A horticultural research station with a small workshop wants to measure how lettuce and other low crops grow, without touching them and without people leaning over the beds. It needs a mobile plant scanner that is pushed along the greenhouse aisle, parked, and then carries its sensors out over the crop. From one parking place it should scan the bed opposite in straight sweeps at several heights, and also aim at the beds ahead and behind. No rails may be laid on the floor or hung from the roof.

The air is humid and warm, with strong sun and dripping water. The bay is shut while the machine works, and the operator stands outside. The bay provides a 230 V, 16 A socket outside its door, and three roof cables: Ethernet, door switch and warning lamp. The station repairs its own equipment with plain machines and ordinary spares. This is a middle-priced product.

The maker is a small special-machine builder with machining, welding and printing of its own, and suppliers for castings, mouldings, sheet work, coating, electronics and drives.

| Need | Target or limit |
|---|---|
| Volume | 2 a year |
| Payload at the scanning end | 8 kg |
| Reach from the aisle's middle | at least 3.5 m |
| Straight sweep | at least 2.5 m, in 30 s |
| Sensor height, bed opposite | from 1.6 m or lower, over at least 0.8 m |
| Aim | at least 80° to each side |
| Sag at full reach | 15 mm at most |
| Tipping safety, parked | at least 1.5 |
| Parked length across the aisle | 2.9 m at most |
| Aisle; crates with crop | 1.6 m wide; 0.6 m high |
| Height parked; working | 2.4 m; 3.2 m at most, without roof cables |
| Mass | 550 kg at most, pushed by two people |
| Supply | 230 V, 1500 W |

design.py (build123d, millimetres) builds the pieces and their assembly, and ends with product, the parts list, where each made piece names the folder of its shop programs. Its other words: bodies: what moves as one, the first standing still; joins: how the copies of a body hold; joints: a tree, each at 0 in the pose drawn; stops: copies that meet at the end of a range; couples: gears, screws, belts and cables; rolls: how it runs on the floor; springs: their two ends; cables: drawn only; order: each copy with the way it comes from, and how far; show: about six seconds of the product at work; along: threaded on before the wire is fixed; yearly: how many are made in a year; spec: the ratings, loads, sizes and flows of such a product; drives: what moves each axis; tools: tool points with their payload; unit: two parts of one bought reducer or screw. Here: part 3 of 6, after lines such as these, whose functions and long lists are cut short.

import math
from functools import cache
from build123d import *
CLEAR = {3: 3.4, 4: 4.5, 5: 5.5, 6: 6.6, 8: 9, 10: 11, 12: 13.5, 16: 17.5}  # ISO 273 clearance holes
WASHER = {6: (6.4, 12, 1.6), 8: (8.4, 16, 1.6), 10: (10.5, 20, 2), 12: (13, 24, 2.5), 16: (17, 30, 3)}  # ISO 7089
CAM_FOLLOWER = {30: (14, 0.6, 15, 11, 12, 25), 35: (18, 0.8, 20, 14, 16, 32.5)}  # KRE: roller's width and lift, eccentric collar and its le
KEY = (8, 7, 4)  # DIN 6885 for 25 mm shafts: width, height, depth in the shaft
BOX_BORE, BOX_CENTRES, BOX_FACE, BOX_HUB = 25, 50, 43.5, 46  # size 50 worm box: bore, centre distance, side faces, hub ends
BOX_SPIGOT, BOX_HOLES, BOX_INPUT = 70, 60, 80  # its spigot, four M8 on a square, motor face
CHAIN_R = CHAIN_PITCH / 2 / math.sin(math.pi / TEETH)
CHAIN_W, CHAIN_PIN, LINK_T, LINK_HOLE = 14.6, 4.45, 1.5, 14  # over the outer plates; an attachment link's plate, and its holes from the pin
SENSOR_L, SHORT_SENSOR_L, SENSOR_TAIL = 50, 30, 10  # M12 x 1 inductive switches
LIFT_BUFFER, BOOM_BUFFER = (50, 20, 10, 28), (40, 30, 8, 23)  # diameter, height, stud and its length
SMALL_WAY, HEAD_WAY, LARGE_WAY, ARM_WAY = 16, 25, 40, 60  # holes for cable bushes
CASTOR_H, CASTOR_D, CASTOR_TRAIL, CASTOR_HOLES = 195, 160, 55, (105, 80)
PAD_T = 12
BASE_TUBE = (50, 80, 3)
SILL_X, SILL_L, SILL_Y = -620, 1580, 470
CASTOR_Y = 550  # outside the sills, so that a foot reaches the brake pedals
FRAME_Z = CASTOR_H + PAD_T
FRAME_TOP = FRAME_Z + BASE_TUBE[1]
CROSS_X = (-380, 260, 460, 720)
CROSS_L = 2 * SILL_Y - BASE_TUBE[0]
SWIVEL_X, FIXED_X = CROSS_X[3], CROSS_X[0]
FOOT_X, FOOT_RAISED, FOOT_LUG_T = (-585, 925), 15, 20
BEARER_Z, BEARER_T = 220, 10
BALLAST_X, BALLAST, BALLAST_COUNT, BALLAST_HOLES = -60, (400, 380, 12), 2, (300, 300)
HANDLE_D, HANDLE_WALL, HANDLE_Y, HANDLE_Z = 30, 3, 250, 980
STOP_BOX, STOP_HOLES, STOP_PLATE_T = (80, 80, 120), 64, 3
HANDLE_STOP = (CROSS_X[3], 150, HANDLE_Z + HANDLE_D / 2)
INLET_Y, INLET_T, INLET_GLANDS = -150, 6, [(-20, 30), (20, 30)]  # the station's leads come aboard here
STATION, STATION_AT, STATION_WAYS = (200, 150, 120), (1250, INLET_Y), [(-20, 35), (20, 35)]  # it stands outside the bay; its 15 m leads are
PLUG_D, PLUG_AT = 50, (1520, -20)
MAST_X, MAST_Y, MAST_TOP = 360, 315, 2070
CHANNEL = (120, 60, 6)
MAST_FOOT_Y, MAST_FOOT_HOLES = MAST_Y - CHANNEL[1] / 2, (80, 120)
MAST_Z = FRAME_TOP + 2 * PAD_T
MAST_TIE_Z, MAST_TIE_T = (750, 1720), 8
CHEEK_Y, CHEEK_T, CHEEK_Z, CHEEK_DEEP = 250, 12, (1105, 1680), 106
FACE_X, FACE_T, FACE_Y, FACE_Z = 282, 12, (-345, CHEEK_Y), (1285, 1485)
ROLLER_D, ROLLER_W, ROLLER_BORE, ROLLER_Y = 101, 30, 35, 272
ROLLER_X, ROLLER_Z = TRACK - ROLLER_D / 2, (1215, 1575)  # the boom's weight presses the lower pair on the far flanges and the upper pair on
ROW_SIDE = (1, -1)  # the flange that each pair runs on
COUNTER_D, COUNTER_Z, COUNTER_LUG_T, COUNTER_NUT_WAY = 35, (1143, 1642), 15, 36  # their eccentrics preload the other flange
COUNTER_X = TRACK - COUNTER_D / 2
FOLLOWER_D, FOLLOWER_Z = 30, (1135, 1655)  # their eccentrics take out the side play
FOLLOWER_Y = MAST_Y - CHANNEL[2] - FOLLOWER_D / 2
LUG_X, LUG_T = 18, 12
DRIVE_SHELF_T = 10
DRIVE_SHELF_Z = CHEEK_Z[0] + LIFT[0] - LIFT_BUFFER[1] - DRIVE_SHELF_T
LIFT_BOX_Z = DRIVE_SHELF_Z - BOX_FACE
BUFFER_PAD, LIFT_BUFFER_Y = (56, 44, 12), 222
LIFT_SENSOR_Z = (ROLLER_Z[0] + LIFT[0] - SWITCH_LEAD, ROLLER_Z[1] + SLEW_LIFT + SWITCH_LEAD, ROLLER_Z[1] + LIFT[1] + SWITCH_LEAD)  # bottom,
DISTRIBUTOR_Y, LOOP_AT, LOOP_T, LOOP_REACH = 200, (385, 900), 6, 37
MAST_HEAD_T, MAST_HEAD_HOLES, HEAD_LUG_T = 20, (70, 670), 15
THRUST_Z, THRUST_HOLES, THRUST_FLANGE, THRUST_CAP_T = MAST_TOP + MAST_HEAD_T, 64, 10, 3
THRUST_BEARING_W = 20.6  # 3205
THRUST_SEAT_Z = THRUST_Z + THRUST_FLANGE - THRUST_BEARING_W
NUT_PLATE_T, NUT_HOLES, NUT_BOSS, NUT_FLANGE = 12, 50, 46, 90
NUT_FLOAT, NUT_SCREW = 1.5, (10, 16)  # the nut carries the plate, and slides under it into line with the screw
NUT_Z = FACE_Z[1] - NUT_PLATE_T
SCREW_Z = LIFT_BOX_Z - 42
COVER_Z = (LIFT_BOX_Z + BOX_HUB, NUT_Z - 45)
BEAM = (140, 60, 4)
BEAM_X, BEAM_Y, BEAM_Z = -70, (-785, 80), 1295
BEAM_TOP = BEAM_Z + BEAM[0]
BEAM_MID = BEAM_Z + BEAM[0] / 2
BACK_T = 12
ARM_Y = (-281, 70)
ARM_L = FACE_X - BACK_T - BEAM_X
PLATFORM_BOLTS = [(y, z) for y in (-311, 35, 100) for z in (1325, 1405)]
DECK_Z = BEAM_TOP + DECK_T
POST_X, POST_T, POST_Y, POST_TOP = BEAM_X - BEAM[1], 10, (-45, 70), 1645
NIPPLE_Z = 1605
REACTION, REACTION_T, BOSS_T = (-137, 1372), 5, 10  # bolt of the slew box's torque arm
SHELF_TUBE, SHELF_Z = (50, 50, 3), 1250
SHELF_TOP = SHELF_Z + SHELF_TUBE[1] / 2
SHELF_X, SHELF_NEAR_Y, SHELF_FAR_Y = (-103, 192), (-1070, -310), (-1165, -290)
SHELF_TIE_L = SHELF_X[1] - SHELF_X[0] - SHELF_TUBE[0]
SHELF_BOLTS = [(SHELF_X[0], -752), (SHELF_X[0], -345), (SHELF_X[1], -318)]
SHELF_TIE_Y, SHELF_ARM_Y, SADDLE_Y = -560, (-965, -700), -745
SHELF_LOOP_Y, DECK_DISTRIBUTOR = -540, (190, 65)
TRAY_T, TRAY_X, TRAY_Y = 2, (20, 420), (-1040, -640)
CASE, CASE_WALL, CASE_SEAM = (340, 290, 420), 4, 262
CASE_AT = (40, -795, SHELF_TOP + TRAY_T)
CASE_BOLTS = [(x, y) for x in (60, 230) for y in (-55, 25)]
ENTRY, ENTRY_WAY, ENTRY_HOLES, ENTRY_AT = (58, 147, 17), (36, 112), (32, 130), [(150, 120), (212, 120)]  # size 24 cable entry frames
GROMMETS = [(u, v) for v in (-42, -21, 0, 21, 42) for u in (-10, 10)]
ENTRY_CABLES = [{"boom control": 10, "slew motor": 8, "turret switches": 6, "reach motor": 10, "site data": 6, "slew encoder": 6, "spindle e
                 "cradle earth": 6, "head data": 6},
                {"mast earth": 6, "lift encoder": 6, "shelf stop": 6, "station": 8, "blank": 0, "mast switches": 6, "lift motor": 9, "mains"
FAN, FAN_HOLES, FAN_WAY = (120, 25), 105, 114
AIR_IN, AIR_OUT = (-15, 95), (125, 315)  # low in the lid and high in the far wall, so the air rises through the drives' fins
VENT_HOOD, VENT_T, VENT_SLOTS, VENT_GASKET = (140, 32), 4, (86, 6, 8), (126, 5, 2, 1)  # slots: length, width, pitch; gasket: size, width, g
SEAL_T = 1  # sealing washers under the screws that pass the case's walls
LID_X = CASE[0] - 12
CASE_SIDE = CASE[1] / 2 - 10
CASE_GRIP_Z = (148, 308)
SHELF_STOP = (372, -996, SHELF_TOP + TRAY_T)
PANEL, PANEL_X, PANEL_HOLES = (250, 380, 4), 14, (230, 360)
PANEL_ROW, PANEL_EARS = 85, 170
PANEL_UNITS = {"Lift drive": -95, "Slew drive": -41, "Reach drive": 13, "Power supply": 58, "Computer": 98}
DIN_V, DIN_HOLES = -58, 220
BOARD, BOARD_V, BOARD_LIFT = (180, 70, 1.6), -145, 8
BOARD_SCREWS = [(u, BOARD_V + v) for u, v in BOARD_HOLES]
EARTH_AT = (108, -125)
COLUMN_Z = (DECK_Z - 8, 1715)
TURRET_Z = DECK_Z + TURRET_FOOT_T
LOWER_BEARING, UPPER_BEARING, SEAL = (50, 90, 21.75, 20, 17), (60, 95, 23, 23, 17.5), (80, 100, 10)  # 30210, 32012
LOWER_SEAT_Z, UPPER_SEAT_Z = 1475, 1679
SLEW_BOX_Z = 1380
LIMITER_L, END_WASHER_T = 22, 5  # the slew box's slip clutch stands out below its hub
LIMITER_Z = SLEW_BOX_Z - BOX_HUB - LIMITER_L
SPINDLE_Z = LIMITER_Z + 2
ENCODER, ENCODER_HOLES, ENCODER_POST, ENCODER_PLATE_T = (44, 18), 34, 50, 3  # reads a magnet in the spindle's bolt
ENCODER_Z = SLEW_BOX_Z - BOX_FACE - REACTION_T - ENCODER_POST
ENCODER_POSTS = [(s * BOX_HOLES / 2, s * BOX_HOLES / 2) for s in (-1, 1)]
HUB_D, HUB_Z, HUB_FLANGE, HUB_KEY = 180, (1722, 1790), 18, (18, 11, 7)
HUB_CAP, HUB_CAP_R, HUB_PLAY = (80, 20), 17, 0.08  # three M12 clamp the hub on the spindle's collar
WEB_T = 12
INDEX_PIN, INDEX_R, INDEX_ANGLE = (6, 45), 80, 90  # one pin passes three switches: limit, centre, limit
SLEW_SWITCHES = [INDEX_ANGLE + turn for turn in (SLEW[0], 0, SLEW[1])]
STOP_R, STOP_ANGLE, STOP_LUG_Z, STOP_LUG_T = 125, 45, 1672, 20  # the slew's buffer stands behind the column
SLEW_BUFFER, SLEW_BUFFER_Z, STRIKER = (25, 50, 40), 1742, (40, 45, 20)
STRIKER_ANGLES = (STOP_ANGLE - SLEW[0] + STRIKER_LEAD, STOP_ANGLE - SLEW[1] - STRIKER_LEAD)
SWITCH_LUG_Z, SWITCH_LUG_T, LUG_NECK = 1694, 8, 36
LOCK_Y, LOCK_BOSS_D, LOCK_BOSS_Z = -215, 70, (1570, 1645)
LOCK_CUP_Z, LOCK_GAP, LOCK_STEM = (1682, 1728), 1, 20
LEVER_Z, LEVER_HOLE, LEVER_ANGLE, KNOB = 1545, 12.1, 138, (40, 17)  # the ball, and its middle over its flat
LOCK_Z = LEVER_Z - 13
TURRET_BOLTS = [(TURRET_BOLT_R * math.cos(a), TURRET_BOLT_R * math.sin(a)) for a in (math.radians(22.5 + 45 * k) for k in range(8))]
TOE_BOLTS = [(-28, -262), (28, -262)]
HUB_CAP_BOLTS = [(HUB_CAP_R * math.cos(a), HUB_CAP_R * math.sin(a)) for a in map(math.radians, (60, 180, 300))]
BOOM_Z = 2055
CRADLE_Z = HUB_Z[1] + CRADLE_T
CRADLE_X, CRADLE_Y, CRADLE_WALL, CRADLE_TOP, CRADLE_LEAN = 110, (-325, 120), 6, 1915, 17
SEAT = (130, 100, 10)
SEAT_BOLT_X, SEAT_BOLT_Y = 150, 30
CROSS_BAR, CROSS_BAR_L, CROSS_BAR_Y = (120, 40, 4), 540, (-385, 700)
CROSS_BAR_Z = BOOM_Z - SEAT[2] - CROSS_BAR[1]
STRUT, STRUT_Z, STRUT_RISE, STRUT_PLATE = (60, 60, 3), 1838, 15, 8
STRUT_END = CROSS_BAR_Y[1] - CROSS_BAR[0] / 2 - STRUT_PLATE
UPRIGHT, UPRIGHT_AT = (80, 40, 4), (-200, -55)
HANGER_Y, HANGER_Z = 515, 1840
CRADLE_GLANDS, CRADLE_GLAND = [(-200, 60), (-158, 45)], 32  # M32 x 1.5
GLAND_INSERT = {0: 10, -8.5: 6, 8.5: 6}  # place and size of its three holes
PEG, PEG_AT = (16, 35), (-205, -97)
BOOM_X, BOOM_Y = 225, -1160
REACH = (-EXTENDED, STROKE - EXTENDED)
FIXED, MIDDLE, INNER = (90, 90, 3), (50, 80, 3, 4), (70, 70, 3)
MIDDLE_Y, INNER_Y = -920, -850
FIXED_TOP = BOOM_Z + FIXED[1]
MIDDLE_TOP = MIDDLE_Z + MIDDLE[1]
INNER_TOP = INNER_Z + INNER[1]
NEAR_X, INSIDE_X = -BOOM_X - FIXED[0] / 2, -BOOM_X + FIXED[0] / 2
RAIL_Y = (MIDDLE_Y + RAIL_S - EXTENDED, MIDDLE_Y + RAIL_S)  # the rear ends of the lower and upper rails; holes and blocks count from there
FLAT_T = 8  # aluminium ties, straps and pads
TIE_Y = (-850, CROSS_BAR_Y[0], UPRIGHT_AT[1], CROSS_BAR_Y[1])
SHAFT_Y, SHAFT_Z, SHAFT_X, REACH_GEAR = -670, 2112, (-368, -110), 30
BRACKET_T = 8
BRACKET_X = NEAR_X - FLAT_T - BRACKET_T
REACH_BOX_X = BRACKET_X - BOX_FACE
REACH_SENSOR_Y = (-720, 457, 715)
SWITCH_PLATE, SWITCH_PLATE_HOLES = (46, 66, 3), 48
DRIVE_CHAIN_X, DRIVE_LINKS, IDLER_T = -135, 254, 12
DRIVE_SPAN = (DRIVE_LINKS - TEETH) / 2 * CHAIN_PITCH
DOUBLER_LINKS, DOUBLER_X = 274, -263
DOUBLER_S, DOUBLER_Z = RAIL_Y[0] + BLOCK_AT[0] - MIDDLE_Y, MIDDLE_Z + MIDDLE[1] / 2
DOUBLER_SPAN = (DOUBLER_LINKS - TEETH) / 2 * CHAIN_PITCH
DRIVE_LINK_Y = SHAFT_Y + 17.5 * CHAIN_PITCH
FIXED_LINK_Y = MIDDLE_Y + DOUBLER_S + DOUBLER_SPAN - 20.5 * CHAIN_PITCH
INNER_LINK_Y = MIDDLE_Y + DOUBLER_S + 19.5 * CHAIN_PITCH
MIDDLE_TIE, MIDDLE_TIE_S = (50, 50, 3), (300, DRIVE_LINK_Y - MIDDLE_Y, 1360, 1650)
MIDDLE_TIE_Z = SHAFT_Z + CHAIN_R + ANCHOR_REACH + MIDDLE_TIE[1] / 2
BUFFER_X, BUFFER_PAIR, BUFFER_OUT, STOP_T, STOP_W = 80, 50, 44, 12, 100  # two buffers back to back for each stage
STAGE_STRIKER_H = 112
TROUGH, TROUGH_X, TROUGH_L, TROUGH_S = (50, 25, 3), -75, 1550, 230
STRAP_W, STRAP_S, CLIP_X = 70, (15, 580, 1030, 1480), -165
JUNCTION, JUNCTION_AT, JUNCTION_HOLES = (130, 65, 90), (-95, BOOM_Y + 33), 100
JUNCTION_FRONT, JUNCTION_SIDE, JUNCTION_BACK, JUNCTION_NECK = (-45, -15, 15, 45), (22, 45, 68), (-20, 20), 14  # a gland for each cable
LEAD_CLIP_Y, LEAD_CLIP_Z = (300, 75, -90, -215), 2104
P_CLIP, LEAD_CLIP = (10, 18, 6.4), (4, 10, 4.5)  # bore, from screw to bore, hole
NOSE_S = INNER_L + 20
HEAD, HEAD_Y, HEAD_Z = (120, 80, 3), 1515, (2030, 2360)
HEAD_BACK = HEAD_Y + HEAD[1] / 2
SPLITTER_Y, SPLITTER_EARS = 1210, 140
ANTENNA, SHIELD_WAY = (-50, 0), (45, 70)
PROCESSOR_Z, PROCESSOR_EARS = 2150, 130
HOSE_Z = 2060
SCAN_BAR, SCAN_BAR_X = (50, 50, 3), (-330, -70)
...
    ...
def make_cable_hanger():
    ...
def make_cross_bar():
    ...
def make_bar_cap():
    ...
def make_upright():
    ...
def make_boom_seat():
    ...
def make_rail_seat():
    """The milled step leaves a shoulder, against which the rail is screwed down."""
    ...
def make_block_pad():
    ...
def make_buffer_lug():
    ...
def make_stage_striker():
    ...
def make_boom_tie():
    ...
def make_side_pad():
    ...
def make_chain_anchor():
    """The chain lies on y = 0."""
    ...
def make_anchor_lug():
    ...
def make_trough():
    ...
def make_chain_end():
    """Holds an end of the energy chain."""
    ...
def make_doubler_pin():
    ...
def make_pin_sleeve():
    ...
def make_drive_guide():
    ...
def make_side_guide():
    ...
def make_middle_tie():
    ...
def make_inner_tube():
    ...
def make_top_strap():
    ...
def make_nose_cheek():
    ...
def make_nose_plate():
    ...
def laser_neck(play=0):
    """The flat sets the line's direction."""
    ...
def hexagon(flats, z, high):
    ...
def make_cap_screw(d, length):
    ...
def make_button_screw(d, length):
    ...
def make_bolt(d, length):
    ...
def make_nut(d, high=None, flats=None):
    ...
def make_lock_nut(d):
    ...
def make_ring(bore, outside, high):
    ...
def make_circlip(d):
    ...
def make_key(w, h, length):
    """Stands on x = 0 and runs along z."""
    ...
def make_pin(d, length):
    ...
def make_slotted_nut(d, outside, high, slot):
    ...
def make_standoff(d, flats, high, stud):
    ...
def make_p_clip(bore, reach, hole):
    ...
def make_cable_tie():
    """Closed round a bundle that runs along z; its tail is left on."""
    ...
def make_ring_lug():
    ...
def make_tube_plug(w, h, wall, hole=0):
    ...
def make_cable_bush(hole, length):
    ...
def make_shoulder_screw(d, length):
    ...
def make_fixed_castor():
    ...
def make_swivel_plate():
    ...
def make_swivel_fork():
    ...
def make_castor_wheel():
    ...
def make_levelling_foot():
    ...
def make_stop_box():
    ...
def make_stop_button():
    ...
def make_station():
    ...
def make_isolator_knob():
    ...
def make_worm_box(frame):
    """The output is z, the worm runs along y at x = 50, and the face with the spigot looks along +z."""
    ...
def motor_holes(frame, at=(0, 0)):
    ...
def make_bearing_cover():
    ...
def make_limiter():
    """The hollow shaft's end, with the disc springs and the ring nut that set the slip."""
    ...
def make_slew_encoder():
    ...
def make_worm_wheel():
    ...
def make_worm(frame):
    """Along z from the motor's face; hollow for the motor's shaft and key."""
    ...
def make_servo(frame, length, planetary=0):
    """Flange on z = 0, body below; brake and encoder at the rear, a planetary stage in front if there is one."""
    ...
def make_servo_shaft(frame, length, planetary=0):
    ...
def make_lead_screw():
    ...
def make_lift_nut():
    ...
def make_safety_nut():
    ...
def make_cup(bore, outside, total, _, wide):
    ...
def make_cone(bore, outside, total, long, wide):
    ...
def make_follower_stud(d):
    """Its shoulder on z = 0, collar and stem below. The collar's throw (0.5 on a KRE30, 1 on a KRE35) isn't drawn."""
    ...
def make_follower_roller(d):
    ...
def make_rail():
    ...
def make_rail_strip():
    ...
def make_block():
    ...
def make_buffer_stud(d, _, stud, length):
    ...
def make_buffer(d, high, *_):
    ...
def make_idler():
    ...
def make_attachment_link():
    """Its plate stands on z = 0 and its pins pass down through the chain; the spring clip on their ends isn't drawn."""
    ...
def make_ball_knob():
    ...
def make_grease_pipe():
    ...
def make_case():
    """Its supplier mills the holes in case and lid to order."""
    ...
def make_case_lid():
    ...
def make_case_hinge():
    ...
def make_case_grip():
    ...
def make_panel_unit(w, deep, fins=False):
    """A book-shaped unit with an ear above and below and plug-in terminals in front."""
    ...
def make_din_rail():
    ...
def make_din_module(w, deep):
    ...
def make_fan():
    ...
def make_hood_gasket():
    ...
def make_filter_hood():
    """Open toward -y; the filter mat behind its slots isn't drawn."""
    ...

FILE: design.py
def entry_frame(k):
    """A split frame, so that plugs stay on their cables; each grommet has its cable's size, and seals and grips it."""
    holes = {CLEAR[5]: grid(*ENTRY_HOLES)}
    for place, d in zip(GROMMETS, ENTRY_CABLES[k].values()):
        if d:
            holes.setdefault(d, []).append(place)
    return plate(centred(*ENTRY[:2]), ENTRY[2], holes, r=5)


def make_boom_cable_entry():
    return entry_frame(0)


def make_base_cable_entry():
    return entry_frame(1)


@cache
def make_gland(d, high, bore):
    with BuildPart() as gland:
        add(hexagon(d + 4, 0, 6))
        Cylinder(d / 2 + 2, high, align=BASED)
        fillet(gland.edges().group_by(Axis.Z)[-1], 4)
        Cylinder(d / 2, 10, align=HUNG)
        Cylinder(bore / 2, 3 * high, mode=Mode.SUBTRACT)
    return gland.part


def make_cradle_gland():
    with BuildPart() as gland:
        add(make_gland(CRADLE_GLAND, 28, GLAND_INSERT[0]))
        for v, d in GLAND_INSERT.items():
            drill([(0, v, -10)], UP, d, 38)
    return gland.part


def make_hose_fitting():
    with BuildPart() as fitting:
        revolve(half_section([(25, 11), (48, 30)], [(19, 16), (42, 25)]).moved(Pos(0, 0, -11)), Axis.Z)
    return fitting.part


def make_sensor(length):
    return turned([(12, length), (9, SENSOR_TAIL)])


def make_junction_box():
    w, d, h = JUNCTION
    with BuildPart() as box:
        extrude(outline(centred(w, d), 10), h, dir=UP)
        fillet(box.edges().group_by(Axis.Z)[-1], 8)
        with Locations((0, 0, h / 2 + 4)):
            Box(w - 12, d - 12, h - 20, mode=Mode.SUBTRACT)
        for size, places in ((24, [facing((x, d / 2, 30), PY) for x in JUNCTION_FRONT]), (20, [facing((w / 2, 0, z), PX) for z in JUNCTION_SIDE]),
                             (16, [facing((x, -d / 2, 60), MY) for x in JUNCTION_BACK])):  # glands M20, M16 and M12
            with Locations(places):
                Cylinder(size / 2, JUNCTION_NECK, align=BASED)
        drill([(s * JUNCTION_HOLES / 2, 0, 0) for s in (-1, 1)], UP, 5, 13)
    return box.part


def make_eared_box():
    with BuildPart() as box:
        extrude(outline(centred(44, SPLITTER_EARS - 24), 6), 38, dir=UP)
        Box(24, SPLITTER_EARS + 14, 3, align=BASED)
        drill([(0, s * SPLITTER_EARS / 2, 0) for s in (-1, 1)], UP, 4.5, 3)
    return box.part


def make_antenna():
    with BuildPart() as antenna:
        revolve(half_section([(6, 8), (16, 16), (10, 52)]).moved(Pos(0, 0, -8)), Axis.Z)
    return antenna.part


def make_processor():
    with BuildPart() as unit:
        Box(90, PROCESSOR_EARS - 20, 42, align=BASED)
        Box(30, PROCESSOR_EARS + 14, 2, align=BASED)
        with Locations([(x, 0, 42) for x in range(-36, 37, 9)]):
            Box(5, PROCESSOR_EARS, 16, mode=Mode.SUBTRACT)
        drill([(0, s * PROCESSOR_EARS / 2, 0) for s in (-1, 1)], UP, CLEAR[4], 2)
    return unit.part


def make_laser():
    with BuildPart() as laser:
        extrude(laser_neck(), -14)
        Cylinder(14, 55, align=BASED)
        with Locations((0, 0, -14)):
            Box(12, 3, 4, rotation=(0, 0, LASER_SKEW), mode=Mode.SUBTRACT)  # the line's window
    return laser.part


def make_camera():
    with BuildPart() as camera:
        with Locations((0, 0, 43)):
            Box(29, 29, 42, align=BASED)
        with Locations((0, 0, 9)):
            Cylinder(13.5, 34, align=BASED)
        drill([(0, 14.5, z) for z in (52, 76)], MY, 3, 6)
        with Locations((0, 0, 85)):  # RJ45 socket, for data and power
            Box(8.2, 11.9, 14, align=HUNG, mode=Mode.SUBTRACT)
    return camera.part


def make_camera_plug():
    """A right-angle RJ45 plug; its lead leaves along +x."""
    with BuildPart() as plug:
        Box(8.2, 11.9, 14, align=HUNG)
        Box(14, 16, 18, align=BASED)
        with Locations(facing((0, 0, 12), PX)):
            Cylinder(4.5, 20, align=BASED)
    return plug.part


def make_disc(d, t):
    with BuildPart() as disc:
        Cylinder(d / 2, t, align=BASED)
    return disc.part


# ================================================================ places
SIDES = (-1, 1)
CASTORS = [(x, s * CASTOR_Y) for x in (FIXED_X, SWIVEL_X) for s in SIDES]
FEET = [(x, s * CASTOR_Y) for x in FOOT_X for s in SIDES]
WHEELS = [(x - CASTOR_TRAIL * (x == SWIVEL_X), y, CASTOR_D / 2) for x, y in CASTORS]
BALLAST_Z = BEARER_Z + BEARER_T
MAST_BOLTS = [p for s in SIDES for p in grid(*MAST_FOOT_HOLES, (MAST_X, s * MAST_FOOT_Y))]
ROLLERS = [(MAST_X + side * ROLLER_X, s, z) for s in SIDES for side, z in zip(ROW_SIDE, ROLLER_Z)]
COUNTERS = [facing((MAST_X - side * COUNTER_X, s * CHEEK_Y, z), (0, s, 0), (-side, 0, 0)) for s in SIDES for side, z in zip(ROW_SIDE, COUNTER_Z)]
FOLLOWERS = [facing((MAST_X + side * LUG_X, s * FOLLOWER_Y, z), (side, 0, 0), (0, s, 0)) for s in SIDES for side, z in zip(ROW_SIDE, FOLLOWER_Z)]
BUFFER_PADS = [(MAST_X, s * (CHEEK_Y - CHEEK_T - BUFFER_PAD[1] / 2), z) for z in (CHEEK_Z[0], CHEEK_Z[1] - BUFFER_PAD[2]) for s in SIDES]
LOOP_ENDS = [(LOOP_AT[0], -MAST_Y - LOOP_REACH, LOOP_AT[1]), (SHELF_X[1] + SHELF_TUBE[0] / 2 + LOOP_REACH, SHELF_LOOP_Y, SHELF_Z)]
INLET = side_on(CROSS_X[3] - INLET_T / 2, INLET_Y, FRAME_TOP)
STATION_TOP = Pos(*STATION_AT, STATION[2])
LIFT_BUFFERS = [facing((MAST_X, s * LIFT_BUFFER_Y, z), way) for z, way in ((DRIVE_SHELF_Z + DRIVE_SHELF_T, UP), (MAST_TOP, DOWN)) for s in SIDES]
STAGES = [(s * BOOM_X, y, z) for y, z in zip(RAIL_Y, (FIXED_TOP, MIDDLE_TOP)) for s in SIDES]  # where the rails' seats begin
BUFFER_Y, BUFFER_REACH = [MIDDLE_Y + s for s in MIDDLE_TIE_S[::2]], STOP_T / 2 + BOOM_BUFFER[1]
BUFFER_LUGS = [facing((BUFFER_X, y + s * STOP_T / 2, MIDDLE_TIE_Z + s * MIDDLE_TIE[1] / 2), (0, -s, 0), PX) for s, y in zip(SIDES, BUFFER_Y)]
BOOM_BUFFERS = [lug * facing((s * BUFFER_PAIR / 2, BUFFER_OUT, STOP_T * (s > 0)), (0, 0, s)) for lug in BUFFER_LUGS for s in SIDES]
STAGE_STRIKERS = [end_on(y + travel + s * (BUFFER_REACH + STOP_T / 2) + STOP_T / 2, BUFFER_X, z) for y, z, travels in
                  ((BUFFER_Y[0], BOOM_Z + FLAT_T, REACH), (BUFFER_Y[1], INNER_TOP - STAGE_STRIKER_H, (-REACH[1], -REACH[0]))) for s, travel in zip(SIDES, travels)]
LINKS = [side_on(DRIVE_CHAIN_X + CHAIN_W / 2, DRIVE_LINK_Y, SHAFT_Z + CHAIN_R), facing((DOUBLER_X - CHAIN_W / 2, FIXED_LINK_Y, DOUBLER_Z - CHAIN_R), MX, PY),
         facing((DOUBLER_X - CHAIN_W / 2, INNER_LINK_Y, DOUBLER_Z + CHAIN_R), MX, MY)]
SEATS = [(s, y) for y in CROSS_BAR_Y for s in SIDES] + [(-1, UPRIGHT_AT[1])]
LIFT_BOX = facing((MAST_X, 0, LIFT_BOX_Z), UP, MY)
SLEW_BOX = facing((0, 0, SLEW_BOX_Z), DOWN, PX)
REACH_BOX = facing((REACH_BOX_X, SHAFT_Y, SHAFT_Z), PX, DOWN)
BOXES = (LIFT_BOX, SLEW_BOX, REACH_BOX)
LIFT_MOTOR, SLEW_MOTOR, REACH_MOTOR = (box * facing((BOX_CENTRES, BOX_INPUT, 0), MY, MX) for box in BOXES)
LIFT_SERVO, SLEW_SERVO, REACH_SERVO = (80, 150), (60, 190, 72), (60, 146)  # frame, length, planetary stage
SHAFT = facing((SHAFT_X[0], SHAFT_Y, SHAFT_Z), PX, UP)
SPROCKET = facing((DRIVE_CHAIN_X, SHAFT_Y, SHAFT_Z), PX, UP)
SHAFT_BEARING = facing((INSIDE_X + FLAT_T, SHAFT_Y, SHAFT_Z), PX, UP)
DOUBLER_Y = (MIDDLE_Y + DOUBLER_S, MIDDLE_Y + DOUBLER_S + DOUBLER_SPAN)
IDLERS = [facing((DRIVE_CHAIN_X, SHAFT_Y + DRIVE_SPAN, SHAFT_Z), PX, DOWN), facing((DOUBLER_X, DOUBLER_Y[0], DOUBLER_Z), MX, UP), facing((DOUBLER_X, DOUBLER_Y[1], DOUBLER_Z), MX, DOWN)]
INDEX_Z = HUB_Z[1] - INDEX_PIN[1]
SENSORS = [facing((MAST_X, MAST_Y - CHANNEL[2], z), PY) for z in LIFT_SENSOR_Z] + [facing((*polar(INDEX_R, a), INDEX_Z - 2), DOWN) for a in SLEW_SWITCHES]
SHORT_SENSORS = [facing((BRACKET_X + BRACKET_T, y, DOUBLER_Z), MX) for y in REACH_SENSOR_Y]
SENSOR_NUT_AT = [CHANNEL[2]] * 3 + [INDEX_Z - 8 - SWITCH_LUG_Z - SWITCH_LUG_T] * 3 + [BRACKET_T, BRACKET_T, BRACKET_T + SWITCH_PLATE[2]]
SWITCH_PLATE_PLACE = side_on(BRACKET_X - SWITCH_PLATE[2], REACH_SENSOR_Y[2], DOUBLER_Z)
ENCODER_PLACE = Pos(0, 0, ENCODER_Z) * Rot(0, 0, 45)
GLAND_LINE = (CRADLE_GLANDS[1][0] - CRADLE_GLANDS[0][0], CRADLE_GLANDS[1][1] - CRADLE_GLANDS[0][1], 0)
LEVER_WAY = (*polar(1, LEVER_ANGLE), 0)
LEVER_AT = facing((0, LOCK_Y, LEVER_Z), LEVER_WAY)
CASE_PLACE = Pos(*CASE_AT)
PANEL_PLACE = CASE_PLACE * side_on(PANEL_X, 0, CASE[2] / 2)
ON_PANEL = PANEL_PLACE * Pos(0, 0, PANEL[2])
PANEL_BACK = PANEL_PLACE * Pos(0, 0, -PANEL_X)
VENTS = [CASE_PLACE * side_on(LID_X, *AIR_IN), CASE_PLACE * facing((AIR_OUT[0], CASE_SIDE, AIR_OUT[1]), PY, MX)]
FAN_PLACE = VENTS[0] * Pos(0, 0, -CASE_WALL - FAN[1])
ENTRIES = [CASE_PLACE * facing((x, CASE_SIDE, z), PY, MX) for x, z in ENTRY_AT]
EARTHS = [ON_PANEL * Pos(*EARTH_AT), Pos(MAST_X + MAST_EARTH[0], MAST_EARTH[1], DRIVE_SHELF_Z + DRIVE_SHELF_T), Pos(*DECK_EARTH, DECK_Z) * Rot(0, 0, 180),
          Pos(BOOM_EARTH[0], TIE_Y[2], BOOM_Z + FLAT_T), Pos(BALLAST_X + BASE_EARTH[0], -BALLAST_HOLES[1] / 2, BALLAST_Z), Pos(*CRADLE_EARTH, CRADLE_Z)]
DISTRIBUTORS = [facing((MAST_X + CHANNEL[0] / 2 + MAST_TIE_T, DISTRIBUTOR_Y, MAST_TIE_Z[0]), PX, UP), Pos(*DECK_DISTRIBUTOR, DECK_Z) * Rot(0, 0, -90)]
LEAD_CLIPS = [facing((NEAR_X, y, LEAD_CLIP_Z), MX, UP) for y in LEAD_CLIP_Y]
PIN_NUTS = [facing((INSIDE_X, SHAFT_Y + DRIVE_SPAN, SHAFT_Z), MX), *[side_on(MIDDLE[0] / 2 - BOOM_X, y, DOUBLER_Z) for y in DOUBLER_Y]]
ANTENNA_AT = (ANTENNA[0] - BOOM_X, HEAD_Y + ANTENNA[1])
STOP_PLACES = [Pos(*HANDLE_STOP) * Pos(0, 0, STOP_PLATE_T), Pos(*SHELF_STOP)]
STOP_UNDER = (STOP_PLATE_T, TRAY_T)
NOSE_Y = INNER_Y + NOSE_S
CAMERA_PLACE = Pos(SCAN_BAR_X[0], HEAD_Y, SCAN_BAR_Z)
CHASSIS_PLACE = end_on(HEAD_BACK - HEAD[2], -BOOM_X, HEAD_Z[0])
HOSE_PLACE = facing((-BOOM_X + HEAD[0] / 2, HEAD_Y, HOSE_Z), PX)
CONNECTOR_X = -115
CONNECTOR_AT = (CONNECTOR_X, INNER_Y - 4, INNER_TOP - 45)

CHAIN_ENDS = [(TROUGH_X, TIE_Y[3], BOOM_Z + FLAT_T), (TROUGH_X, INNER_Y + STRAP_S[1], INNER_TOP - 92)]
CLIPS = [(CLIP_X, INNER_Y + s, INNER_TOP + FLAT_T) for s in STRAP_S]
SHELF_ENDS = [end_on(SHELF_FAR_Y[0], SHELF_X[1], SHELF_Z), *[end_on(ys[1] + 3, x, SHELF_Z) for x, ys in zip(SHELF_X, (SHELF_NEAR_Y, SHELF_FAR_Y))],
              *[side_on(SHELF_X[1] + SHELF_TUBE[0] / 2 + SHELF_TIE_L, y, SHELF_Z) for y in SHELF_ARM_Y]]
DIN_UNITS = {"Mains terminals": (-102, 28, 48), "Breaker": (-70, 36, 76), "Contactor": (-29.5, 45, 84), "Safety relay": (15.5, 45, 114),
             "Ethernet switch": (53, 30, 100), "Terminal group": (92, 47, 66)}  # place, width, depth
KEY_X = BOX_BORE / 2 - KEY[2]
TURNED_ROUND = Rot(0, 0, 180)


def either(s):
    return TURNED_ROUND if s < 0 else Pos()


def on(place, points, z, way=UP):
    """Screws at points of a place's own plane, with their heads toward way."""
    return [place * facing((*p, z), way) for p in points]


def pair(span, along_y=False, at=(0, 0)):
    return [(at[0], at[1] + s * span / 2) if along_y else (at[0] + s * span / 2, at[1]) for s in SIDES]


if __name__ == "__main__":
    sill, cross_tube, castor_pad, foot_lug = make_sill(), make_cross_tube(), make_castor_pad(), make_foot_lug()
    bearer, ballast, mast_seat, leg, plug = make_ballast_bearer(), make_ballast_plate(), make_mast_seat(), make_handle_leg(), make_tube_plug(*BASE_TUBE)
    fixed_castor, swivel_plate, swivel_fork, foot = make_fixed_castor(), make_swivel_plate(), make_swivel_fork(), make_levelling_foot()
    stop_box, stop_button, sensor, short_sensor = make_stop_box(), make_stop_button(), make_sensor(SENSOR_L), make_sensor(SHORT_SENSOR_L)
    channel, mast_foot, mast_tie, head_lug = make_mast_channel(), make_mast_foot(), make_mast_tie(), make_head_lug()
    cheek, follower_lug, counter_lug, stub, buffer_pad = make_carriage_cheek(), make_follower_lug(), make_counter_lug(), make_roller_stub(), make_buffer_pad()
    follower_stud, counter_stud, distributor = make_follower_stud(FOLLOWER_D), make_follower_stud(COUNTER_D), make_eared_box()
    lift_stud, lift_buffer, boom_stud, boom_buffer = (make(*size) for size in (LIFT_BUFFER, BOOM_BUFFER) for make in (make_buffer_stud, make_buffer))
    arm, shelf_tie, shelf_cap, spacer = make_platform_arm(), make_shelf_tie(), make_shelf_cap(), make_shelf_spacer()
    hinge, standoff, encoder_post = make_case_hinge(), make_standoff(3, 5.5, BOARD_LIFT, 6), make_standoff(8, 13, ENCODER_POST, 12)
    cradle_cheek, cross_bar, bar_cap, seat = make_cradle_cheek(), make_cross_bar(), make_bar_cap(), make_boom_seat()
    switch_lug, slew_striker, cradle_gland, cable_tie = make_switch_lug(), make_slew_striker(), make_cradle_gland(), make_cable_tie()
    rail_seat, rail, rail_strip, block, block_pad = make_rail_seat(), make_rail(), make_rail_strip(), make_block(), make_block_pad()
    boom_tie, side_pad, buffer_lug, stage_striker = make_boom_tie(), make_side_pad(), make_buffer_lug(), make_stage_striker()
    link, anchor, anchor_lug, drive_guide = make_attachment_link(), make_chain_anchor(), make_anchor_lug(), make_drive_guide()
    trough, chain_end, idler, middle_tie, side_guide = make_trough(), make_chain_end(), make_idler(), make_middle_tie(), make_side_guide()
    doubler_pin, sleeve, inner_tube, strap = make_doubler_pin(), make_pin_sleeve(), make_inner_tube(), make_top_strap()
    p_clip, lead_clip, gasket = make_p_clip(*P_CLIP), make_p_clip(*LEAD_CLIP), make_hood_gasket()
    nose_cheek, nose_plate, hood, ring_lug = make_nose_cheek(), make_nose_plate(), make_filter_hood(), make_ring_lug()
    frame_mid, middle_side = FRAME_Z + BASE_TUBE[1] / 2, -BOOM_X - MIDDLE[0] / 2
    assembly = Compound(children=[
        *[Pos(SILL_X, s * SILL_Y, frame_mid) * sill for s in SIDES],  # Sill
        *[Pos(x, -CROSS_L / 2, frame_mid) * cross_tube for x in CROSS_X],  # Cross tube
        *[Pos(x, y, CASTOR_H) * either(y) * castor_pad for x, y in CASTORS],  # Castor pad
        *[Pos(x, y, FRAME_Z - FOOT_LUG_T) * either(y) * foot_lug for x, y in FEET],  # Foot lug
        *[Pos(BALLAST_X, s * BALLAST_HOLES[1] / 2, BEARER_Z) * bearer for s in SIDES],  # Ballast bearer
        *[Pos(MAST_X, s * MAST_FOOT_Y, FRAME_TOP) * mast_seat for s in SIDES],  # Mast seat
        *[Pos(CROSS_X[3], s * HANDLE_Y, FRAME_TOP) * either(-s) * leg for s in SIDES],  # Handle leg
        Pos(CROSS_X[3], 0, HANDLE_Z) * make_handle_grip(),  # Handle grip-1
        Pos(*HANDLE_STOP) * make_stop_plate(),  # Stop plate-1
        INLET * make_inlet_plate(),  # Inlet plate-1
        *[at * make_gland(20, 28, 9) for at in on(INLET, INLET_GLANDS, INLET_T)],  # Inlet gland
        *[facing((x, s * SILL_Y, frame_mid), way, PY) * plug for x, way in ((SILL_X, MX), (SILL_X + SILL_L, PX)) for s in SIDES],  # Sill plug
        *[Pos(*p, CASTOR_H) * fixed_castor for p in CASTORS[:2]],  # Fixed castor
        *[Pos(*p, CASTOR_H) * swivel_plate for p in CASTORS[2:]],  # Swivel plate
        *[Pos(*p, CASTOR_H) * swivel_fork for p in CASTORS[2:]],  # Swivel fork
        *[end_on(y, x, z) * make_castor_wheel() for x, y, z in WHEELS[:2]],  # Castor wheel
        *[end_on(y, x, z) * make_castor_wheel() for x, y, z in WHEELS[2:]],  # Swivel wheel
        *[facing((*p, CASTOR_H - 4), DOWN) * make_bolt(10, 16) for c in CASTORS for p in grid(*CASTOR_HOLES, c)],  # Castor bolt
        *[Pos(*p, FOOT_RAISED) * foot for p in FEET],  # Levelling foot
        *[Pos(*p, FRAME_Z) * make_nut(20) for p in FEET],  # Foot nut
        *[Pos(BALLAST_X, 0, BALLAST_Z + k * BALLAST[2]) * ballast for k in range(BALLAST_COUNT)],  # Ballast plate
        *[Pos(*p, BALLAST_Z + BALLAST_COUNT * BALLAST[2]) * make_bolt(12, 50) for p in grid(*BALLAST_HOLES, (BALLAST_X, 0))],  # Ballast bolt
        *[facing((*p, BEARER_Z), DOWN) * make_lock_nut(12) for p in grid(*BALLAST_HOLES, (BALLAST_X, 0))],  # Ballast nut
        *[place * stop_box for place in STOP_PLACES],  # Stop box
        *[place * side_on(STOP_BOX[0] / 2, 12, 75) * stop_button for place in STOP_PLACES],  # Emergency stop button
        *[at * make_cap_screw(5, 16) for place, t in zip(STOP_PLACES, STOP_UNDER) for at in on(place, pair(STOP_HOLES), -t, DOWN)],  # Stop box screw
        Pos(*STATION_AT, 0) * make_station(),  # Operator station-1
        STATION_TOP * Pos(-55, -30) * stop_button,  # Station stop button-1
        STATION_TOP * Pos(-55, 40) * make_disc(28, 10),  # Reset button-1
        STATION_TOP * Pos(48, 35) * make_isolator_knob(),  # Isolator knob-1
        facing((*PLUG_AT, PLUG_D / 2), PY) * turned([(24, 25), (PLUG_D, 60), (43, 37)]),  # Mains plug-1

        *[Pos(MAST_X, s * MAST_Y, MAST_Z) * either(-s) * channel for s in SIDES],  # Mast channel
        *[Pos(MAST_X, s * MAST_FOOT_Y, MAST_Z - PAD_T) * mast_foot for s in SIDES],  # Mast foot
        *[side_on(MAST_X + CHANNEL[0] / 2, 0, z) * mast_tie for z in MAST_TIE_Z],  # Mast tie
        Pos(MAST_X, 0, DRIVE_SHELF_Z) * make_drive_shelf(),  # Drive shelf-1
        *[Pos(MAST_X, s * MAST_HEAD_HOLES[1] / 2, MAST_TOP - HEAD_LUG_T) * either(s) * head_lug for s in SIDES],  # Head lug
        Pos(*LOOP_ENDS[0]) * make_loop_bracket(),  # Loop bracket-1
        *[Pos(x, y, z + LOOP_T) * make_cable_bush(LARGE_WAY, 8) for x, y, z in LOOP_ENDS],  # Loop cable bush
        *[place * distributor for place in DISTRIBUTORS],  # Switch distributor
        *[at * make_cap_screw(4, 10) for place in DISTRIBUTORS for at in on(place, pair(SPLITTER_EARS, True), 3)],  # Distributor screw
        *[Pos(*p, MAST_Z) * make_bolt(16, 45) for p in MAST_BOLTS],  # Mast bolt
        *[facing((*p, FRAME_TOP), DOWN) * make_nut(16) for p in MAST_BOLTS],  # Mast nut
        Pos(MAST_X, 0, MAST_TOP) * make_mast_head(),  # Mast head-1
        *[Pos(*p, THRUST_Z) * make_bolt(10, 35) for p in grid(*MAST_HEAD_HOLES, (MAST_X, 0))],  # Mast head bolt
        Pos(MAST_X, 0, MAST_TOP) * make_thrust_housing(),  # Thrust housing-1
        Pos(MAST_X, 0, THRUST_Z + THRUST_FLANGE) * make_thrust_cap(),  # Thrust cap-1
        *[Pos(*p, THRUST_Z + THRUST_FLANGE + THRUST_CAP_T) * make_button_screw(8, 25) for p in grid(THRUST_HOLES, THRUST_HOLES, (MAST_X, 0))],  # Housing screw
        Pos(MAST_X, 0, THRUST_SEAT_Z) * make_ring(33.8, 52, THRUST_BEARING_W),  # Thrust bearing outer ring-1
        Pos(MAST_X, 0, THRUST_SEAT_Z) * make_ring(25, 33.6, THRUST_BEARING_W),  # Thrust bearing inner ring-1
        Pos(MAST_X, 0, THRUST_Z + THRUST_FLANGE) * make_slotted_nut(20, 32, 7.6, 4),  # Thrust nut-1
        facing((MAST_X, 0, SCREW_Z), UP, MY) * make_lead_screw(),  # Lead screw-1
        Pos(MAST_X, 0, NUT_Z) * make_lift_nut(),  # Lift nut-1
        Pos(MAST_X, 0, COVER_Z[1]) * make_safety_nut(),  # Safety nut-1
        *[Pos(*p, NUT_Z + NUT_PLATE_T) * make_ring(*WASHER[10]) for p in grid(NUT_HOLES, NUT_HOLES, (MAST_X, 0))],  # Nut washer
        *[Pos(*p, NUT_Z + NUT_SCREW[1]) * make_shoulder_screw(*NUT_SCREW) for p in grid(NUT_HOLES, NUT_HOLES, (MAST_X, 0))],  # Nut screw
        Pos(MAST_X, 0, COVER_Z[0]) * make_ring(50, 62, COVER_Z[1] - COVER_Z[0]),  # Spiral cover-1
        *[place * lift_stud for place in LIFT_BUFFERS],  # Lift buffer stud
        *[place * lift_buffer for place in LIFT_BUFFERS],  # Lift buffer
        *[place * sensor for place in SENSORS],  # Proximity switch
        *[place * short_sensor for place in SHORT_SENSORS],  # Short proximity switch
        *[place * Pos(0, 0, z) * make_nut(12, 6) for place, z in zip(SENSORS + SHORT_SENSORS, SENSOR_NUT_AT)],  # Switch nut

        LIFT_BOX * make_worm_box(80),  # Lift gearbox-1
        LIFT_BOX * make_worm_wheel(),  # Lift worm wheel-1
        LIFT_MOTOR * make_worm(80),  # Lift worm-1
        LIFT_MOTOR * make_servo(*LIFT_SERVO),  # Lift motor-1
        LIFT_MOTOR * make_servo_shaft(*LIFT_SERVO),  # Lift rotor-1
        *[at * make_cap_screw(6, 16) for at in on(LIFT_MOTOR, motor_holes(80), -8, DOWN)],  # Lift motor screw
        *[at * make_cap_screw(8, 20) for at in on(LIFT_BOX, grid(BOX_HOLES, BOX_HOLES), BOX_FACE + DRIVE_SHELF_T)],  # Lift gearbox screw
        SLEW_BOX * make_worm_box(60),  # Slew gearbox-1
        SLEW_BOX * make_worm_wheel(),  # Slew worm wheel-1
        Pos(0, 0, LIMITER_Z) * make_limiter(),  # Slew torque limiter-1
        SLEW_MOTOR * make_worm(60),  # Slew worm-1
        SLEW_MOTOR * make_servo(*SLEW_SERVO),  # Slew motor-1
        SLEW_MOTOR * make_servo_shaft(*SLEW_SERVO),  # Slew rotor-1
        REACH_BOX * make_worm_box(60),  # Reach gearbox-1
        REACH_BOX * Pos(0, 0, -BOX_HUB) * make_bearing_cover(),  # Gearbox bearing cover-1
        REACH_BOX * facing((BOX_CENTRES, -60, 0), MY) * make_disc(47, 3),  # Gearbox end cap-1
        REACH_BOX * TURNED_ROUND * make_worm_wheel(),  # Reach worm wheel-1
        REACH_MOTOR * make_worm(60),  # Reach worm-1
        REACH_MOTOR * make_servo(*REACH_SERVO),  # Reach motor-1
        REACH_MOTOR * make_servo_shaft(*REACH_SERVO),  # Reach rotor-1
        *[at * make_cap_screw(5, 16) for place in (SLEW_MOTOR, REACH_MOTOR) for at in on(place, motor_holes(60), -8, DOWN)],  # Motor screw
        *[facing((x, -y, ENCODER_Z + ENCODER_POST), DOWN) * make_button_screw(8, 16) for x, y in ENCODER_POSTS],  # Gearbox screw
        *[at * make_button_screw(8, 16) for at in on(REACH_BOX, grid(BOX_HOLES, BOX_HOLES), BOX_FACE + BRACKET_T)],  # Gearbox screw
        *[facing((*p, ENCODER_Z + ENCODER_POST), DOWN) * encoder_post for p in ENCODER_POSTS],  # Encoder post
        ENCODER_PLACE * Pos(0, 0, -ENCODER_PLATE_T) * make_encoder_plate(),  # Encoder plate-1
        ENCODER_PLACE * make_slew_encoder(),  # Spindle encoder-1
        *[at * make_button_screw(4, 8) for at in on(ENCODER_PLACE, pair(ENCODER_HOLES, True), -ENCODER_PLATE_T, DOWN)],  # Encoder screw
        *[facing((*p, ENCODER_Z - ENCODER_PLATE_T), DOWN) * make_button_screw(8, 16) for p in ENCODER_POSTS],  # Encoder post screw
        *[box * Pos(KEY_X, 0, 0) * make_key(*KEY[:2], 50) for box in (LIFT_BOX, SLEW_BOX, REACH_BOX * TURNED_ROUND)],  # Gearbox key

        side_on(FACE_X) * make_face_plate(),  # Face plate-1
        side_on(FACE_X) * make_top_bar(),  # Top bar-1
        side_on(FACE_X) * make_guard_frame(),  # Guard frame-1
        *[end_on(y, MAST_X) * cheek for y in (CHEEK_T - CHEEK_Y, CHEEK_Y)],  # Carriage cheek
        Pos(MAST_X, 0, NUT_Z) * make_nut_plate(),  # Nut plate-1
        Pos(MAST_X, 0, FACE_Z[0]) * make_carriage_rib(),  # Carriage rib-1
        *[Pos(*p) * buffer_pad for p in BUFFER_PADS],  # Buffer pad
        *[facing((x, s * (CHEEK_Y - CHEEK_T), z), (0, s, 0)) * stub for x, s, z in ROLLERS],  # Roller stub
        *[facing((x, s * ROLLER_Y, z), (0, s, 0)) * make_ring(ROLLER_BORE, 55, ROLLER_W) for x, s, z in ROLLERS],  # Mast roller inner ring
        *[facing((x, s * ROLLER_Y, z), (0, s, 0)) * make_ring(55.2, ROLLER_D, ROLLER_W) for x, s, z in ROLLERS],  # Mast roller
        *[facing((x, s * (ROLLER_Y + ROLLER_W), z), (0, s, 0)) * make_circlip(ROLLER_BORE) for x, s, z in ROLLERS],  # Roller circlip
        *[place * counter_lug for place in COUNTERS],  # Counter lug
        *[place * Pos(0, 0, COUNTER_LUG_T) * counter_stud for place in COUNTERS],  # Counter roller stud
        *[place * Pos(0, 0, COUNTER_LUG_T + CAM_FOLLOWER[COUNTER_D][1]) * make_follower_roller(COUNTER_D) for place in COUNTERS],  # Counter roller
        *[place * facing((0, 0, 0), DOWN) * make_ring(*WASHER[16]) for place in COUNTERS],  # Counter roller washer
        *[place * facing((0, 0, -WASHER[16][2]), DOWN) * make_nut(16, 8) for place in COUNTERS],  # Counter roller nut
        *[place * follower_lug for place in FOLLOWERS],  # Follower lug
        *[place * Pos(0, 0, LUG_T) * follower_stud for place in FOLLOWERS],  # Side roller stud
        *[place * Pos(0, 0, LUG_T + CAM_FOLLOWER[FOLLOWER_D][1]) * make_follower_roller(FOLLOWER_D) for place in FOLLOWERS],  # Side roller
        *[place * facing((0, 0, 0), DOWN) * make_ring(*WASHER[12]) for place in FOLLOWERS],  # Side roller washer
        *[place * facing((0, 0, -WASHER[12][2]), DOWN) * make_nut(12, 6) for place in FOLLOWERS],  # Side roller nut

        Pos(BEAM_X, BEAM_Y[0], BEAM_MID) * make_beam(),  # Beam-1
        Pos(BEAM_X + ARM_L, ARM_Y[0], BEAM_MID) * TURNED_ROUND * arm,  # Platform arm-1
        Pos(BEAM_X, ARM_Y[1], BEAM_MID) * arm,  # Platform arm-2
        side_on(FACE_X - BACK_T) * make_back_plate(),  # Back plate-1
        Pos(0, 0, BEAM_TOP) * make_deck(),  # Deck-1
        side_on(POST_X - POST_T) * make_post(),  # Post-1
        facing((BEAM_X - BEAM[2], *REACTION), MX) * make_reaction_boss(),  # Reaction boss-1
        side_on(BEAM_X - BEAM[1] / 2, SADDLE_Y, BEAM_TOP) * make_cable_saddle(),  # Cable saddle-1
        *[facing((FACE_X - BACK_T, *p), MX) * make_bolt(12, 25) for p in PLATFORM_BOLTS],  # Platform bolt
        facing((BEAM_X, 0, SLEW_BOX_Z - BOX_FACE - REACTION_T), UP, MY) * make_torque_arm(),  # Torque arm-1
        facing((BEAM_X - BEAM[2] - BOSS_T, *REACTION), MX) * make_bolt(12, 35),  # Reaction bolt-1
        facing((BEAM_X + REACTION_T, *REACTION), PX) * make_lock_nut(12),  # Reaction nut-1
        Pos(SHELF_X[0], SHELF_NEAR_Y[0], SHELF_Z) * make_shelf_near_rail(),  # Shelf near rail-1
        Pos(SHELF_X[1], SHELF_FAR_Y[0], SHELF_Z) * make_shelf_far_rail(),  # Shelf far rail-1
        Pos(SHELF_X[0] - SHELF_TUBE[0] / 2, SHELF_NEAR_Y[0] + SHELF_TUBE[0] / 2, SHELF_Z) * make_shelf_end(),  # Shelf end-1
        *[Pos(x + SHELF_TUBE[0] / 2, y, SHELF_Z) * shelf_tie for x, y in [(SHELF_X[0], SHELF_TIE_Y)] + [(SHELF_X[1], y) for y in SHELF_ARM_Y]],  # Shelf tie
        *[place * shelf_cap for place in SHELF_ENDS],  # Shelf cap
        *[Pos(*p, SHELF_TOP) * spacer for p in SHELF_BOLTS],  # Shelf spacer
        Pos(0, 0, SHELF_TOP) * make_case_tray(),  # Case tray-1
        Pos(*LOOP_ENDS[1]) * Rot(0, 0, 90) * make_loop_bracket(),  # Shelf loop bracket-1
        *[facing((*p, SHELF_TOP - SHELF_TUBE[2]), DOWN) * make_cap_screw(10, 40) for p in SHELF_BOLTS],  # Shelf screw
        *[Pos(*p, BEAM_Z + BEAM[2]) * make_lock_nut(10) for p in SHELF_BOLTS],  # Shelf nut

        CASE_PLACE * make_case(),  # Case-1
        CASE_PLACE * make_case_lid(),  # Case lid-1
        *[CASE_PLACE * end_on(-CASE_SIDE, 150, z) * hinge for z in CASE_GRIP_Z],  # Case handle arm
        CASE_PLACE * Pos(112, -CASE_SIDE - 12, CASE_GRIP_Z[0] + 16) * make_case_grip(),  # Case grip-1
        *[at * make_ring(*WASHER[6]) for at in on(CASE_PLACE, CASE_BOLTS, CASE_WALL)],  # Case washer
        *[at * make_bolt(6, 16) for at in on(CASE_PLACE, CASE_BOLTS, CASE_WALL + WASHER[6][2])],  # Case bolt
        *[at * make_lock_nut(6) for at in on(CASE_PLACE, CASE_BOLTS, -TRAY_T, DOWN)],  # Case nut
        PANEL_PLACE * make_panel(),  # Panel-1
        *[at * make_ring(5.3, 15, SEAL_T) for at in on(PANEL_BACK, grid(*PANEL_HOLES), 0, DOWN)],  # Sealing washer
        *[at * make_button_screw(5, 30) for at in on(PANEL_BACK, grid(*PANEL_HOLES), -SEAL_T, DOWN)],  # Panel screw
        *[at * make_ring(5.3, 15, PANEL_X - CASE_WALL) for at in on(PANEL_BACK, grid(*PANEL_HOLES), CASE_WALL)],  # Panel spacer
        *[at * make_lock_nut(5) for at in on(ON_PANEL, grid(*PANEL_HOLES), 0)],  # Panel nut
        ON_PANEL * Pos(PANEL_UNITS["Lift drive"], PANEL_ROW) * make_panel_unit(50, 150, True),  # Lift drive-1
        ON_PANEL * Pos(PANEL_UNITS["Slew drive"], PANEL_ROW) * make_panel_unit(40, 150, True),  # Slew drive-1
        ON_PANEL * Pos(PANEL_UNITS["Reach drive"], PANEL_ROW) * make_panel_unit(40, 150, True),  # Reach drive-1
        ON_PANEL * Pos(PANEL_UNITS["Power supply"], PANEL_ROW) * make_panel_unit(36, 110),  # Power supply-1
        ON_PANEL * Pos(PANEL_UNITS["Computer"], PANEL_ROW) * make_panel_unit(32, 110, True),  # Computer-1
        *[at * make_cap_screw(4, 6) for u in PANEL_UNITS.values() for at in on(ON_PANEL, pair(PANEL_EARS, True, (u, PANEL_ROW)), 2)],  # Unit screw
        ON_PANEL * Pos(0, DIN_V) * make_din_rail(),  # DIN rail-1
        *[at * make_cap_screw(4, 6) for at in on(ON_PANEL, pair(DIN_HOLES, at=(0, DIN_V)), 1)],  # DIN rail screw
        *[at * make_ring(4.3, 8, 0.5) for at in EARTHS],  # Earth lock washer
        *[at * Pos(0, 0, 0.5) * ring_lug for at in EARTHS],  # Earth lug
        *[at * Pos(0, 0, 1.3) * make_cap_screw(4, 8) for at in EARTHS],  # Earth stud
        ON_PANEL * Pos(DIN_UNITS["Mains terminals"][0], DIN_V) * make_din_module(*DIN_UNITS["Mains terminals"][1:]),  # Mains terminals-1
        ON_PANEL * Pos(DIN_UNITS["Breaker"][0], DIN_V) * make_din_module(*DIN_UNITS["Breaker"][1:]),  # Breaker-1
        ON_PANEL * Pos(DIN_UNITS["Contactor"][0], DIN_V) * make_din_module(*DIN_UNITS["Contactor"][1:]),  # Contactor-1
        ON_PANEL * Pos(DIN_UNITS["Safety relay"][0], DIN_V) * make_din_module(*DIN_UNITS["Safety relay"][1:]),  # Safety relay-1
        ON_PANEL * Pos(DIN_UNITS["Ethernet switch"][0], DIN_V) * make_din_module(*DIN_UNITS["Ethernet switch"][1:]),  # Ethernet switch-1
        ON_PANEL * Pos(DIN_UNITS["Terminal group"][0], DIN_V) * make_din_module(*DIN_UNITS["Terminal group"][1:]),  # Terminal group-1
        *[at * standoff for at in on(ON_PANEL, BOARD_SCREWS, 0)],  # Standoff
        ON_PANEL * Pos(0, BOARD_V, BOARD_LIFT) * make_interface_board(),  # Interface board-1
        *[at * make_cap_screw(3, 6) for at in on(ON_PANEL, BOARD_SCREWS, BOARD_LIFT + BOARD[2])],  # Board screw
        FAN_PLACE * make_fan(),  # Fan-1
        *[place * hood for place in VENTS],  # Filter hood
        *[place * Pos(0, 0, -VENT_GASKET[3]) * gasket for place in VENTS],  # Hood gasket
        *[at * make_ring(4.3, 9, SEAL_T) for place in VENTS for at in on(place, grid(FAN_HOLES, FAN_HOLES), VENT_T)],  # Hood washer
        *[at * make_cap_screw(4, 40) for at in on(VENTS[0], grid(FAN_HOLES, FAN_HOLES), VENT_T + SEAL_T)],  # Fan screw
        *[at * make_cap_screw(4, 16) for at in on(VENTS[1], grid(FAN_HOLES, FAN_HOLES), VENT_T + SEAL_T)],  # Hood screw
        *[at * make_lock_nut(4) for place, z in zip(VENTS, (FAN[1], 0)) for at in on(place, grid(FAN_HOLES, FAN_HOLES), -CASE_WALL - z, DOWN)],  # Vent nut
        ENTRIES[0] * make_boom_cable_entry(),  # Boom cable entry-1
        ENTRIES[1] * make_base_cable_entry(),  # Base cable entry-1
        *[at * make_cap_screw(5, 30) for place in ENTRIES for at in on(place, grid(*ENTRY_HOLES), ENTRY[2])],  # Entry screw
        *[at * make_lock_nut(5) for place in ENTRIES for at in on(place, grid(*ENTRY_HOLES), -CASE_WALL, DOWN)],  # Entry nut

        Pos(0, 0, DECK_Z) * make_turret_foot(),  # Turret foot-1
        Pos(0, 0, COLUMN_Z[0]) * make_column(),  # Column-1
        side_on(-WEB_T / 2) * make_turret_web(),  # Turret web-1
        *[Rot(0, 0, a) * Pos(0, 0, SWITCH_LUG_Z) * switch_lug for a in SLEW_SWITCHES],  # Switch lug
        Rot(0, 0, STOP_ANGLE) * Pos(0, 0, STOP_LUG_Z) * make_stop_lug(),  # Stop lug-1
        Pos(*polar(STOP_R, STOP_ANGLE), STOP_LUG_Z) * make_stop_post(),  # Stop post-1
        Pos(*polar(STOP_R, STOP_ANGLE), SLEW_BUFFER_Z) * make_ring(*SLEW_BUFFER),  # Slew buffer-1
        Pos(0, LOCK_Y, LOCK_BOSS_Z[0]) * make_lock_boss(),  # Lock boss-1
        *[Pos(*p, TURRET_Z) * make_bolt(10, 25) for p in TURRET_BOLTS + TOE_BOLTS],  # Turret bolt
        facing((POST_X - POST_T, 0, NIPPLE_Z), MX) * make_grease_pipe(),  # Grease nipple-1
        facing((0, 0, LOWER_SEAT_Z), DOWN) * make_cup(*LOWER_BEARING),  # Lower bearing cup-1
        facing((0, 0, LOWER_SEAT_Z), DOWN) * make_cone(*LOWER_BEARING),  # Lower bearing cone-1
        Pos(0, 0, UPPER_SEAT_Z) * make_cup(*UPPER_BEARING),  # Upper bearing cup-1
        Pos(0, 0, UPPER_SEAT_Z) * make_cone(*UPPER_BEARING),  # Upper bearing cone-1
        Pos(0, 0, COLUMN_Z[1] - SEAL[2]) * make_ring(*SEAL),  # Shaft seal-1
        facing((0, 0, LOWER_SEAT_Z - LOWER_BEARING[2]), DOWN) * make_slotted_nut(LOWER_BEARING[0], 70, 11, 6),  # Bearing nut-1
        Pos(0, 0, SPINDLE_Z) * make_spindle(),  # Spindle-1
        Pos(0, 0, HUB_Z[0]) * make_hub(),  # Hub-1
        Pos(UPPER_BEARING[0] / 2 - HUB_KEY[2], 0, sum(HUB_Z) / 2) * make_key(*HUB_KEY[:2], 56),  # Hub key-1
        Pos(0, 0, HUB_Z[1]) * make_hub_cap(),  # Hub cap-1

        *[Pos(*p, HUB_Z[1] + HUB_CAP[1]) * make_bolt(12, 40) for p in HUB_CAP_BOLTS],  # Hub cap bolt
        Pos(*polar(INDEX_R, INDEX_ANGLE), INDEX_Z) * make_pin(*INDEX_PIN),  # Index pin-1
        Pos(0, 0, LIMITER_Z - END_WASHER_T) * make_end_washer(),  # End washer-1
        facing((0, 0, LIMITER_Z - END_WASHER_T), DOWN) * make_bolt(10, 25),  # Spindle bolt-1
        facing((0, LOCK_Y, LOCK_Z), UP, LEVER_WAY) * make_lock_screw(),  # Lock screw-1
        Pos(0, LOCK_Y, LOCK_CUP_Z[0]) * make_lock_cup(),  # Lock cup-1
        Pos(0, LOCK_Y, LOCK_CUP_Z[1] - LOCK_PAD[0][1]) * make_lock_pad(),  # Lock pad-1
        LEVER_AT * Pos(0, 0, -LOCK_STEM / 2 - LEVER[0][1]) * make_lock_lever(),  # Lock lever-1
        LEVER_AT * facing((0, 0, -LOCK_STEM / 2), DOWN) * make_lock_nut(10),  # Lever nut-1
        LEVER_AT * Pos(0, 0, LOCK_STEM / 2 + LEVER[3][1]) * make_ball_knob(),  # Ball knob-1

        Pos(0, 0, HUB_Z[1]) * make_cradle_plate(),  # Cradle plate-1
        *[Rot(0, 0, a) * end_on(STRIKER[2] / 2, 0, HUB_Z[1] - STRIKER[1]) * slew_striker for a in STRIKER_ANGLES],  # Slew striker
        Pos(*PEG_AT, CRADLE_Z) * make_cradle_peg(),  # Cradle peg-1
        *[side_on(x) * cradle_cheek for x in (-CRADLE_X, CRADLE_X - CRADLE_WALL)],  # Cradle cheek
        facing((0, CRADLE_Y[0], CRADLE_Z), (0, *polar(1, CRADLE_LEAN)), MX) * make_cradle_rear_wall(),  # Cradle rear wall-1
        end_on(CRADLE_Y[1]) * make_cradle_front_wall(),  # Cradle front wall-1
        Pos(0, CRADLE_Y[1], STRUT_Z) * Rot(STRUT_RISE, 0, 0) * make_strut(),  # Strut-1
        end_on(STRUT_END + STRUT_PLATE) * make_strut_lug(),  # Strut lug-1
        side_on(-STRUT_PLATE / 2, STRUT_END + STRUT_PLATE, CROSS_BAR_Z) * make_strut_gusset(),  # Strut gusset-1
        side_on(-STRUT[0] / 2 - 6, HANGER_Y, HANGER_Z) * make_cable_hanger(),  # Cable hanger-1
        *[Pos(0, y, CROSS_BAR_Z + CROSS_BAR[1] / 2) * cross_bar for y in CROSS_BAR_Y],  # Cross bar
        *[facing((s * CROSS_BAR_L / 2, y, CROSS_BAR_Z + CROSS_BAR[1] / 2), (s, 0, 0), PY) * bar_cap for s in SIDES for y in CROSS_BAR_Y],  # Bar cap
        Pos(*UPRIGHT_AT, CRADLE_Z) * make_upright(),  # Upright-1
        *[Pos(s * SEAT_BOLT_X, y, BOOM_Z - SEAT[2]) * either(s) * seat for s, y in SEATS],  # Boom seat
        *[Pos(*p, CRADLE_Z) * make_bolt(10, 25) for p in TURRET_BOLTS],  # Cradle bolt
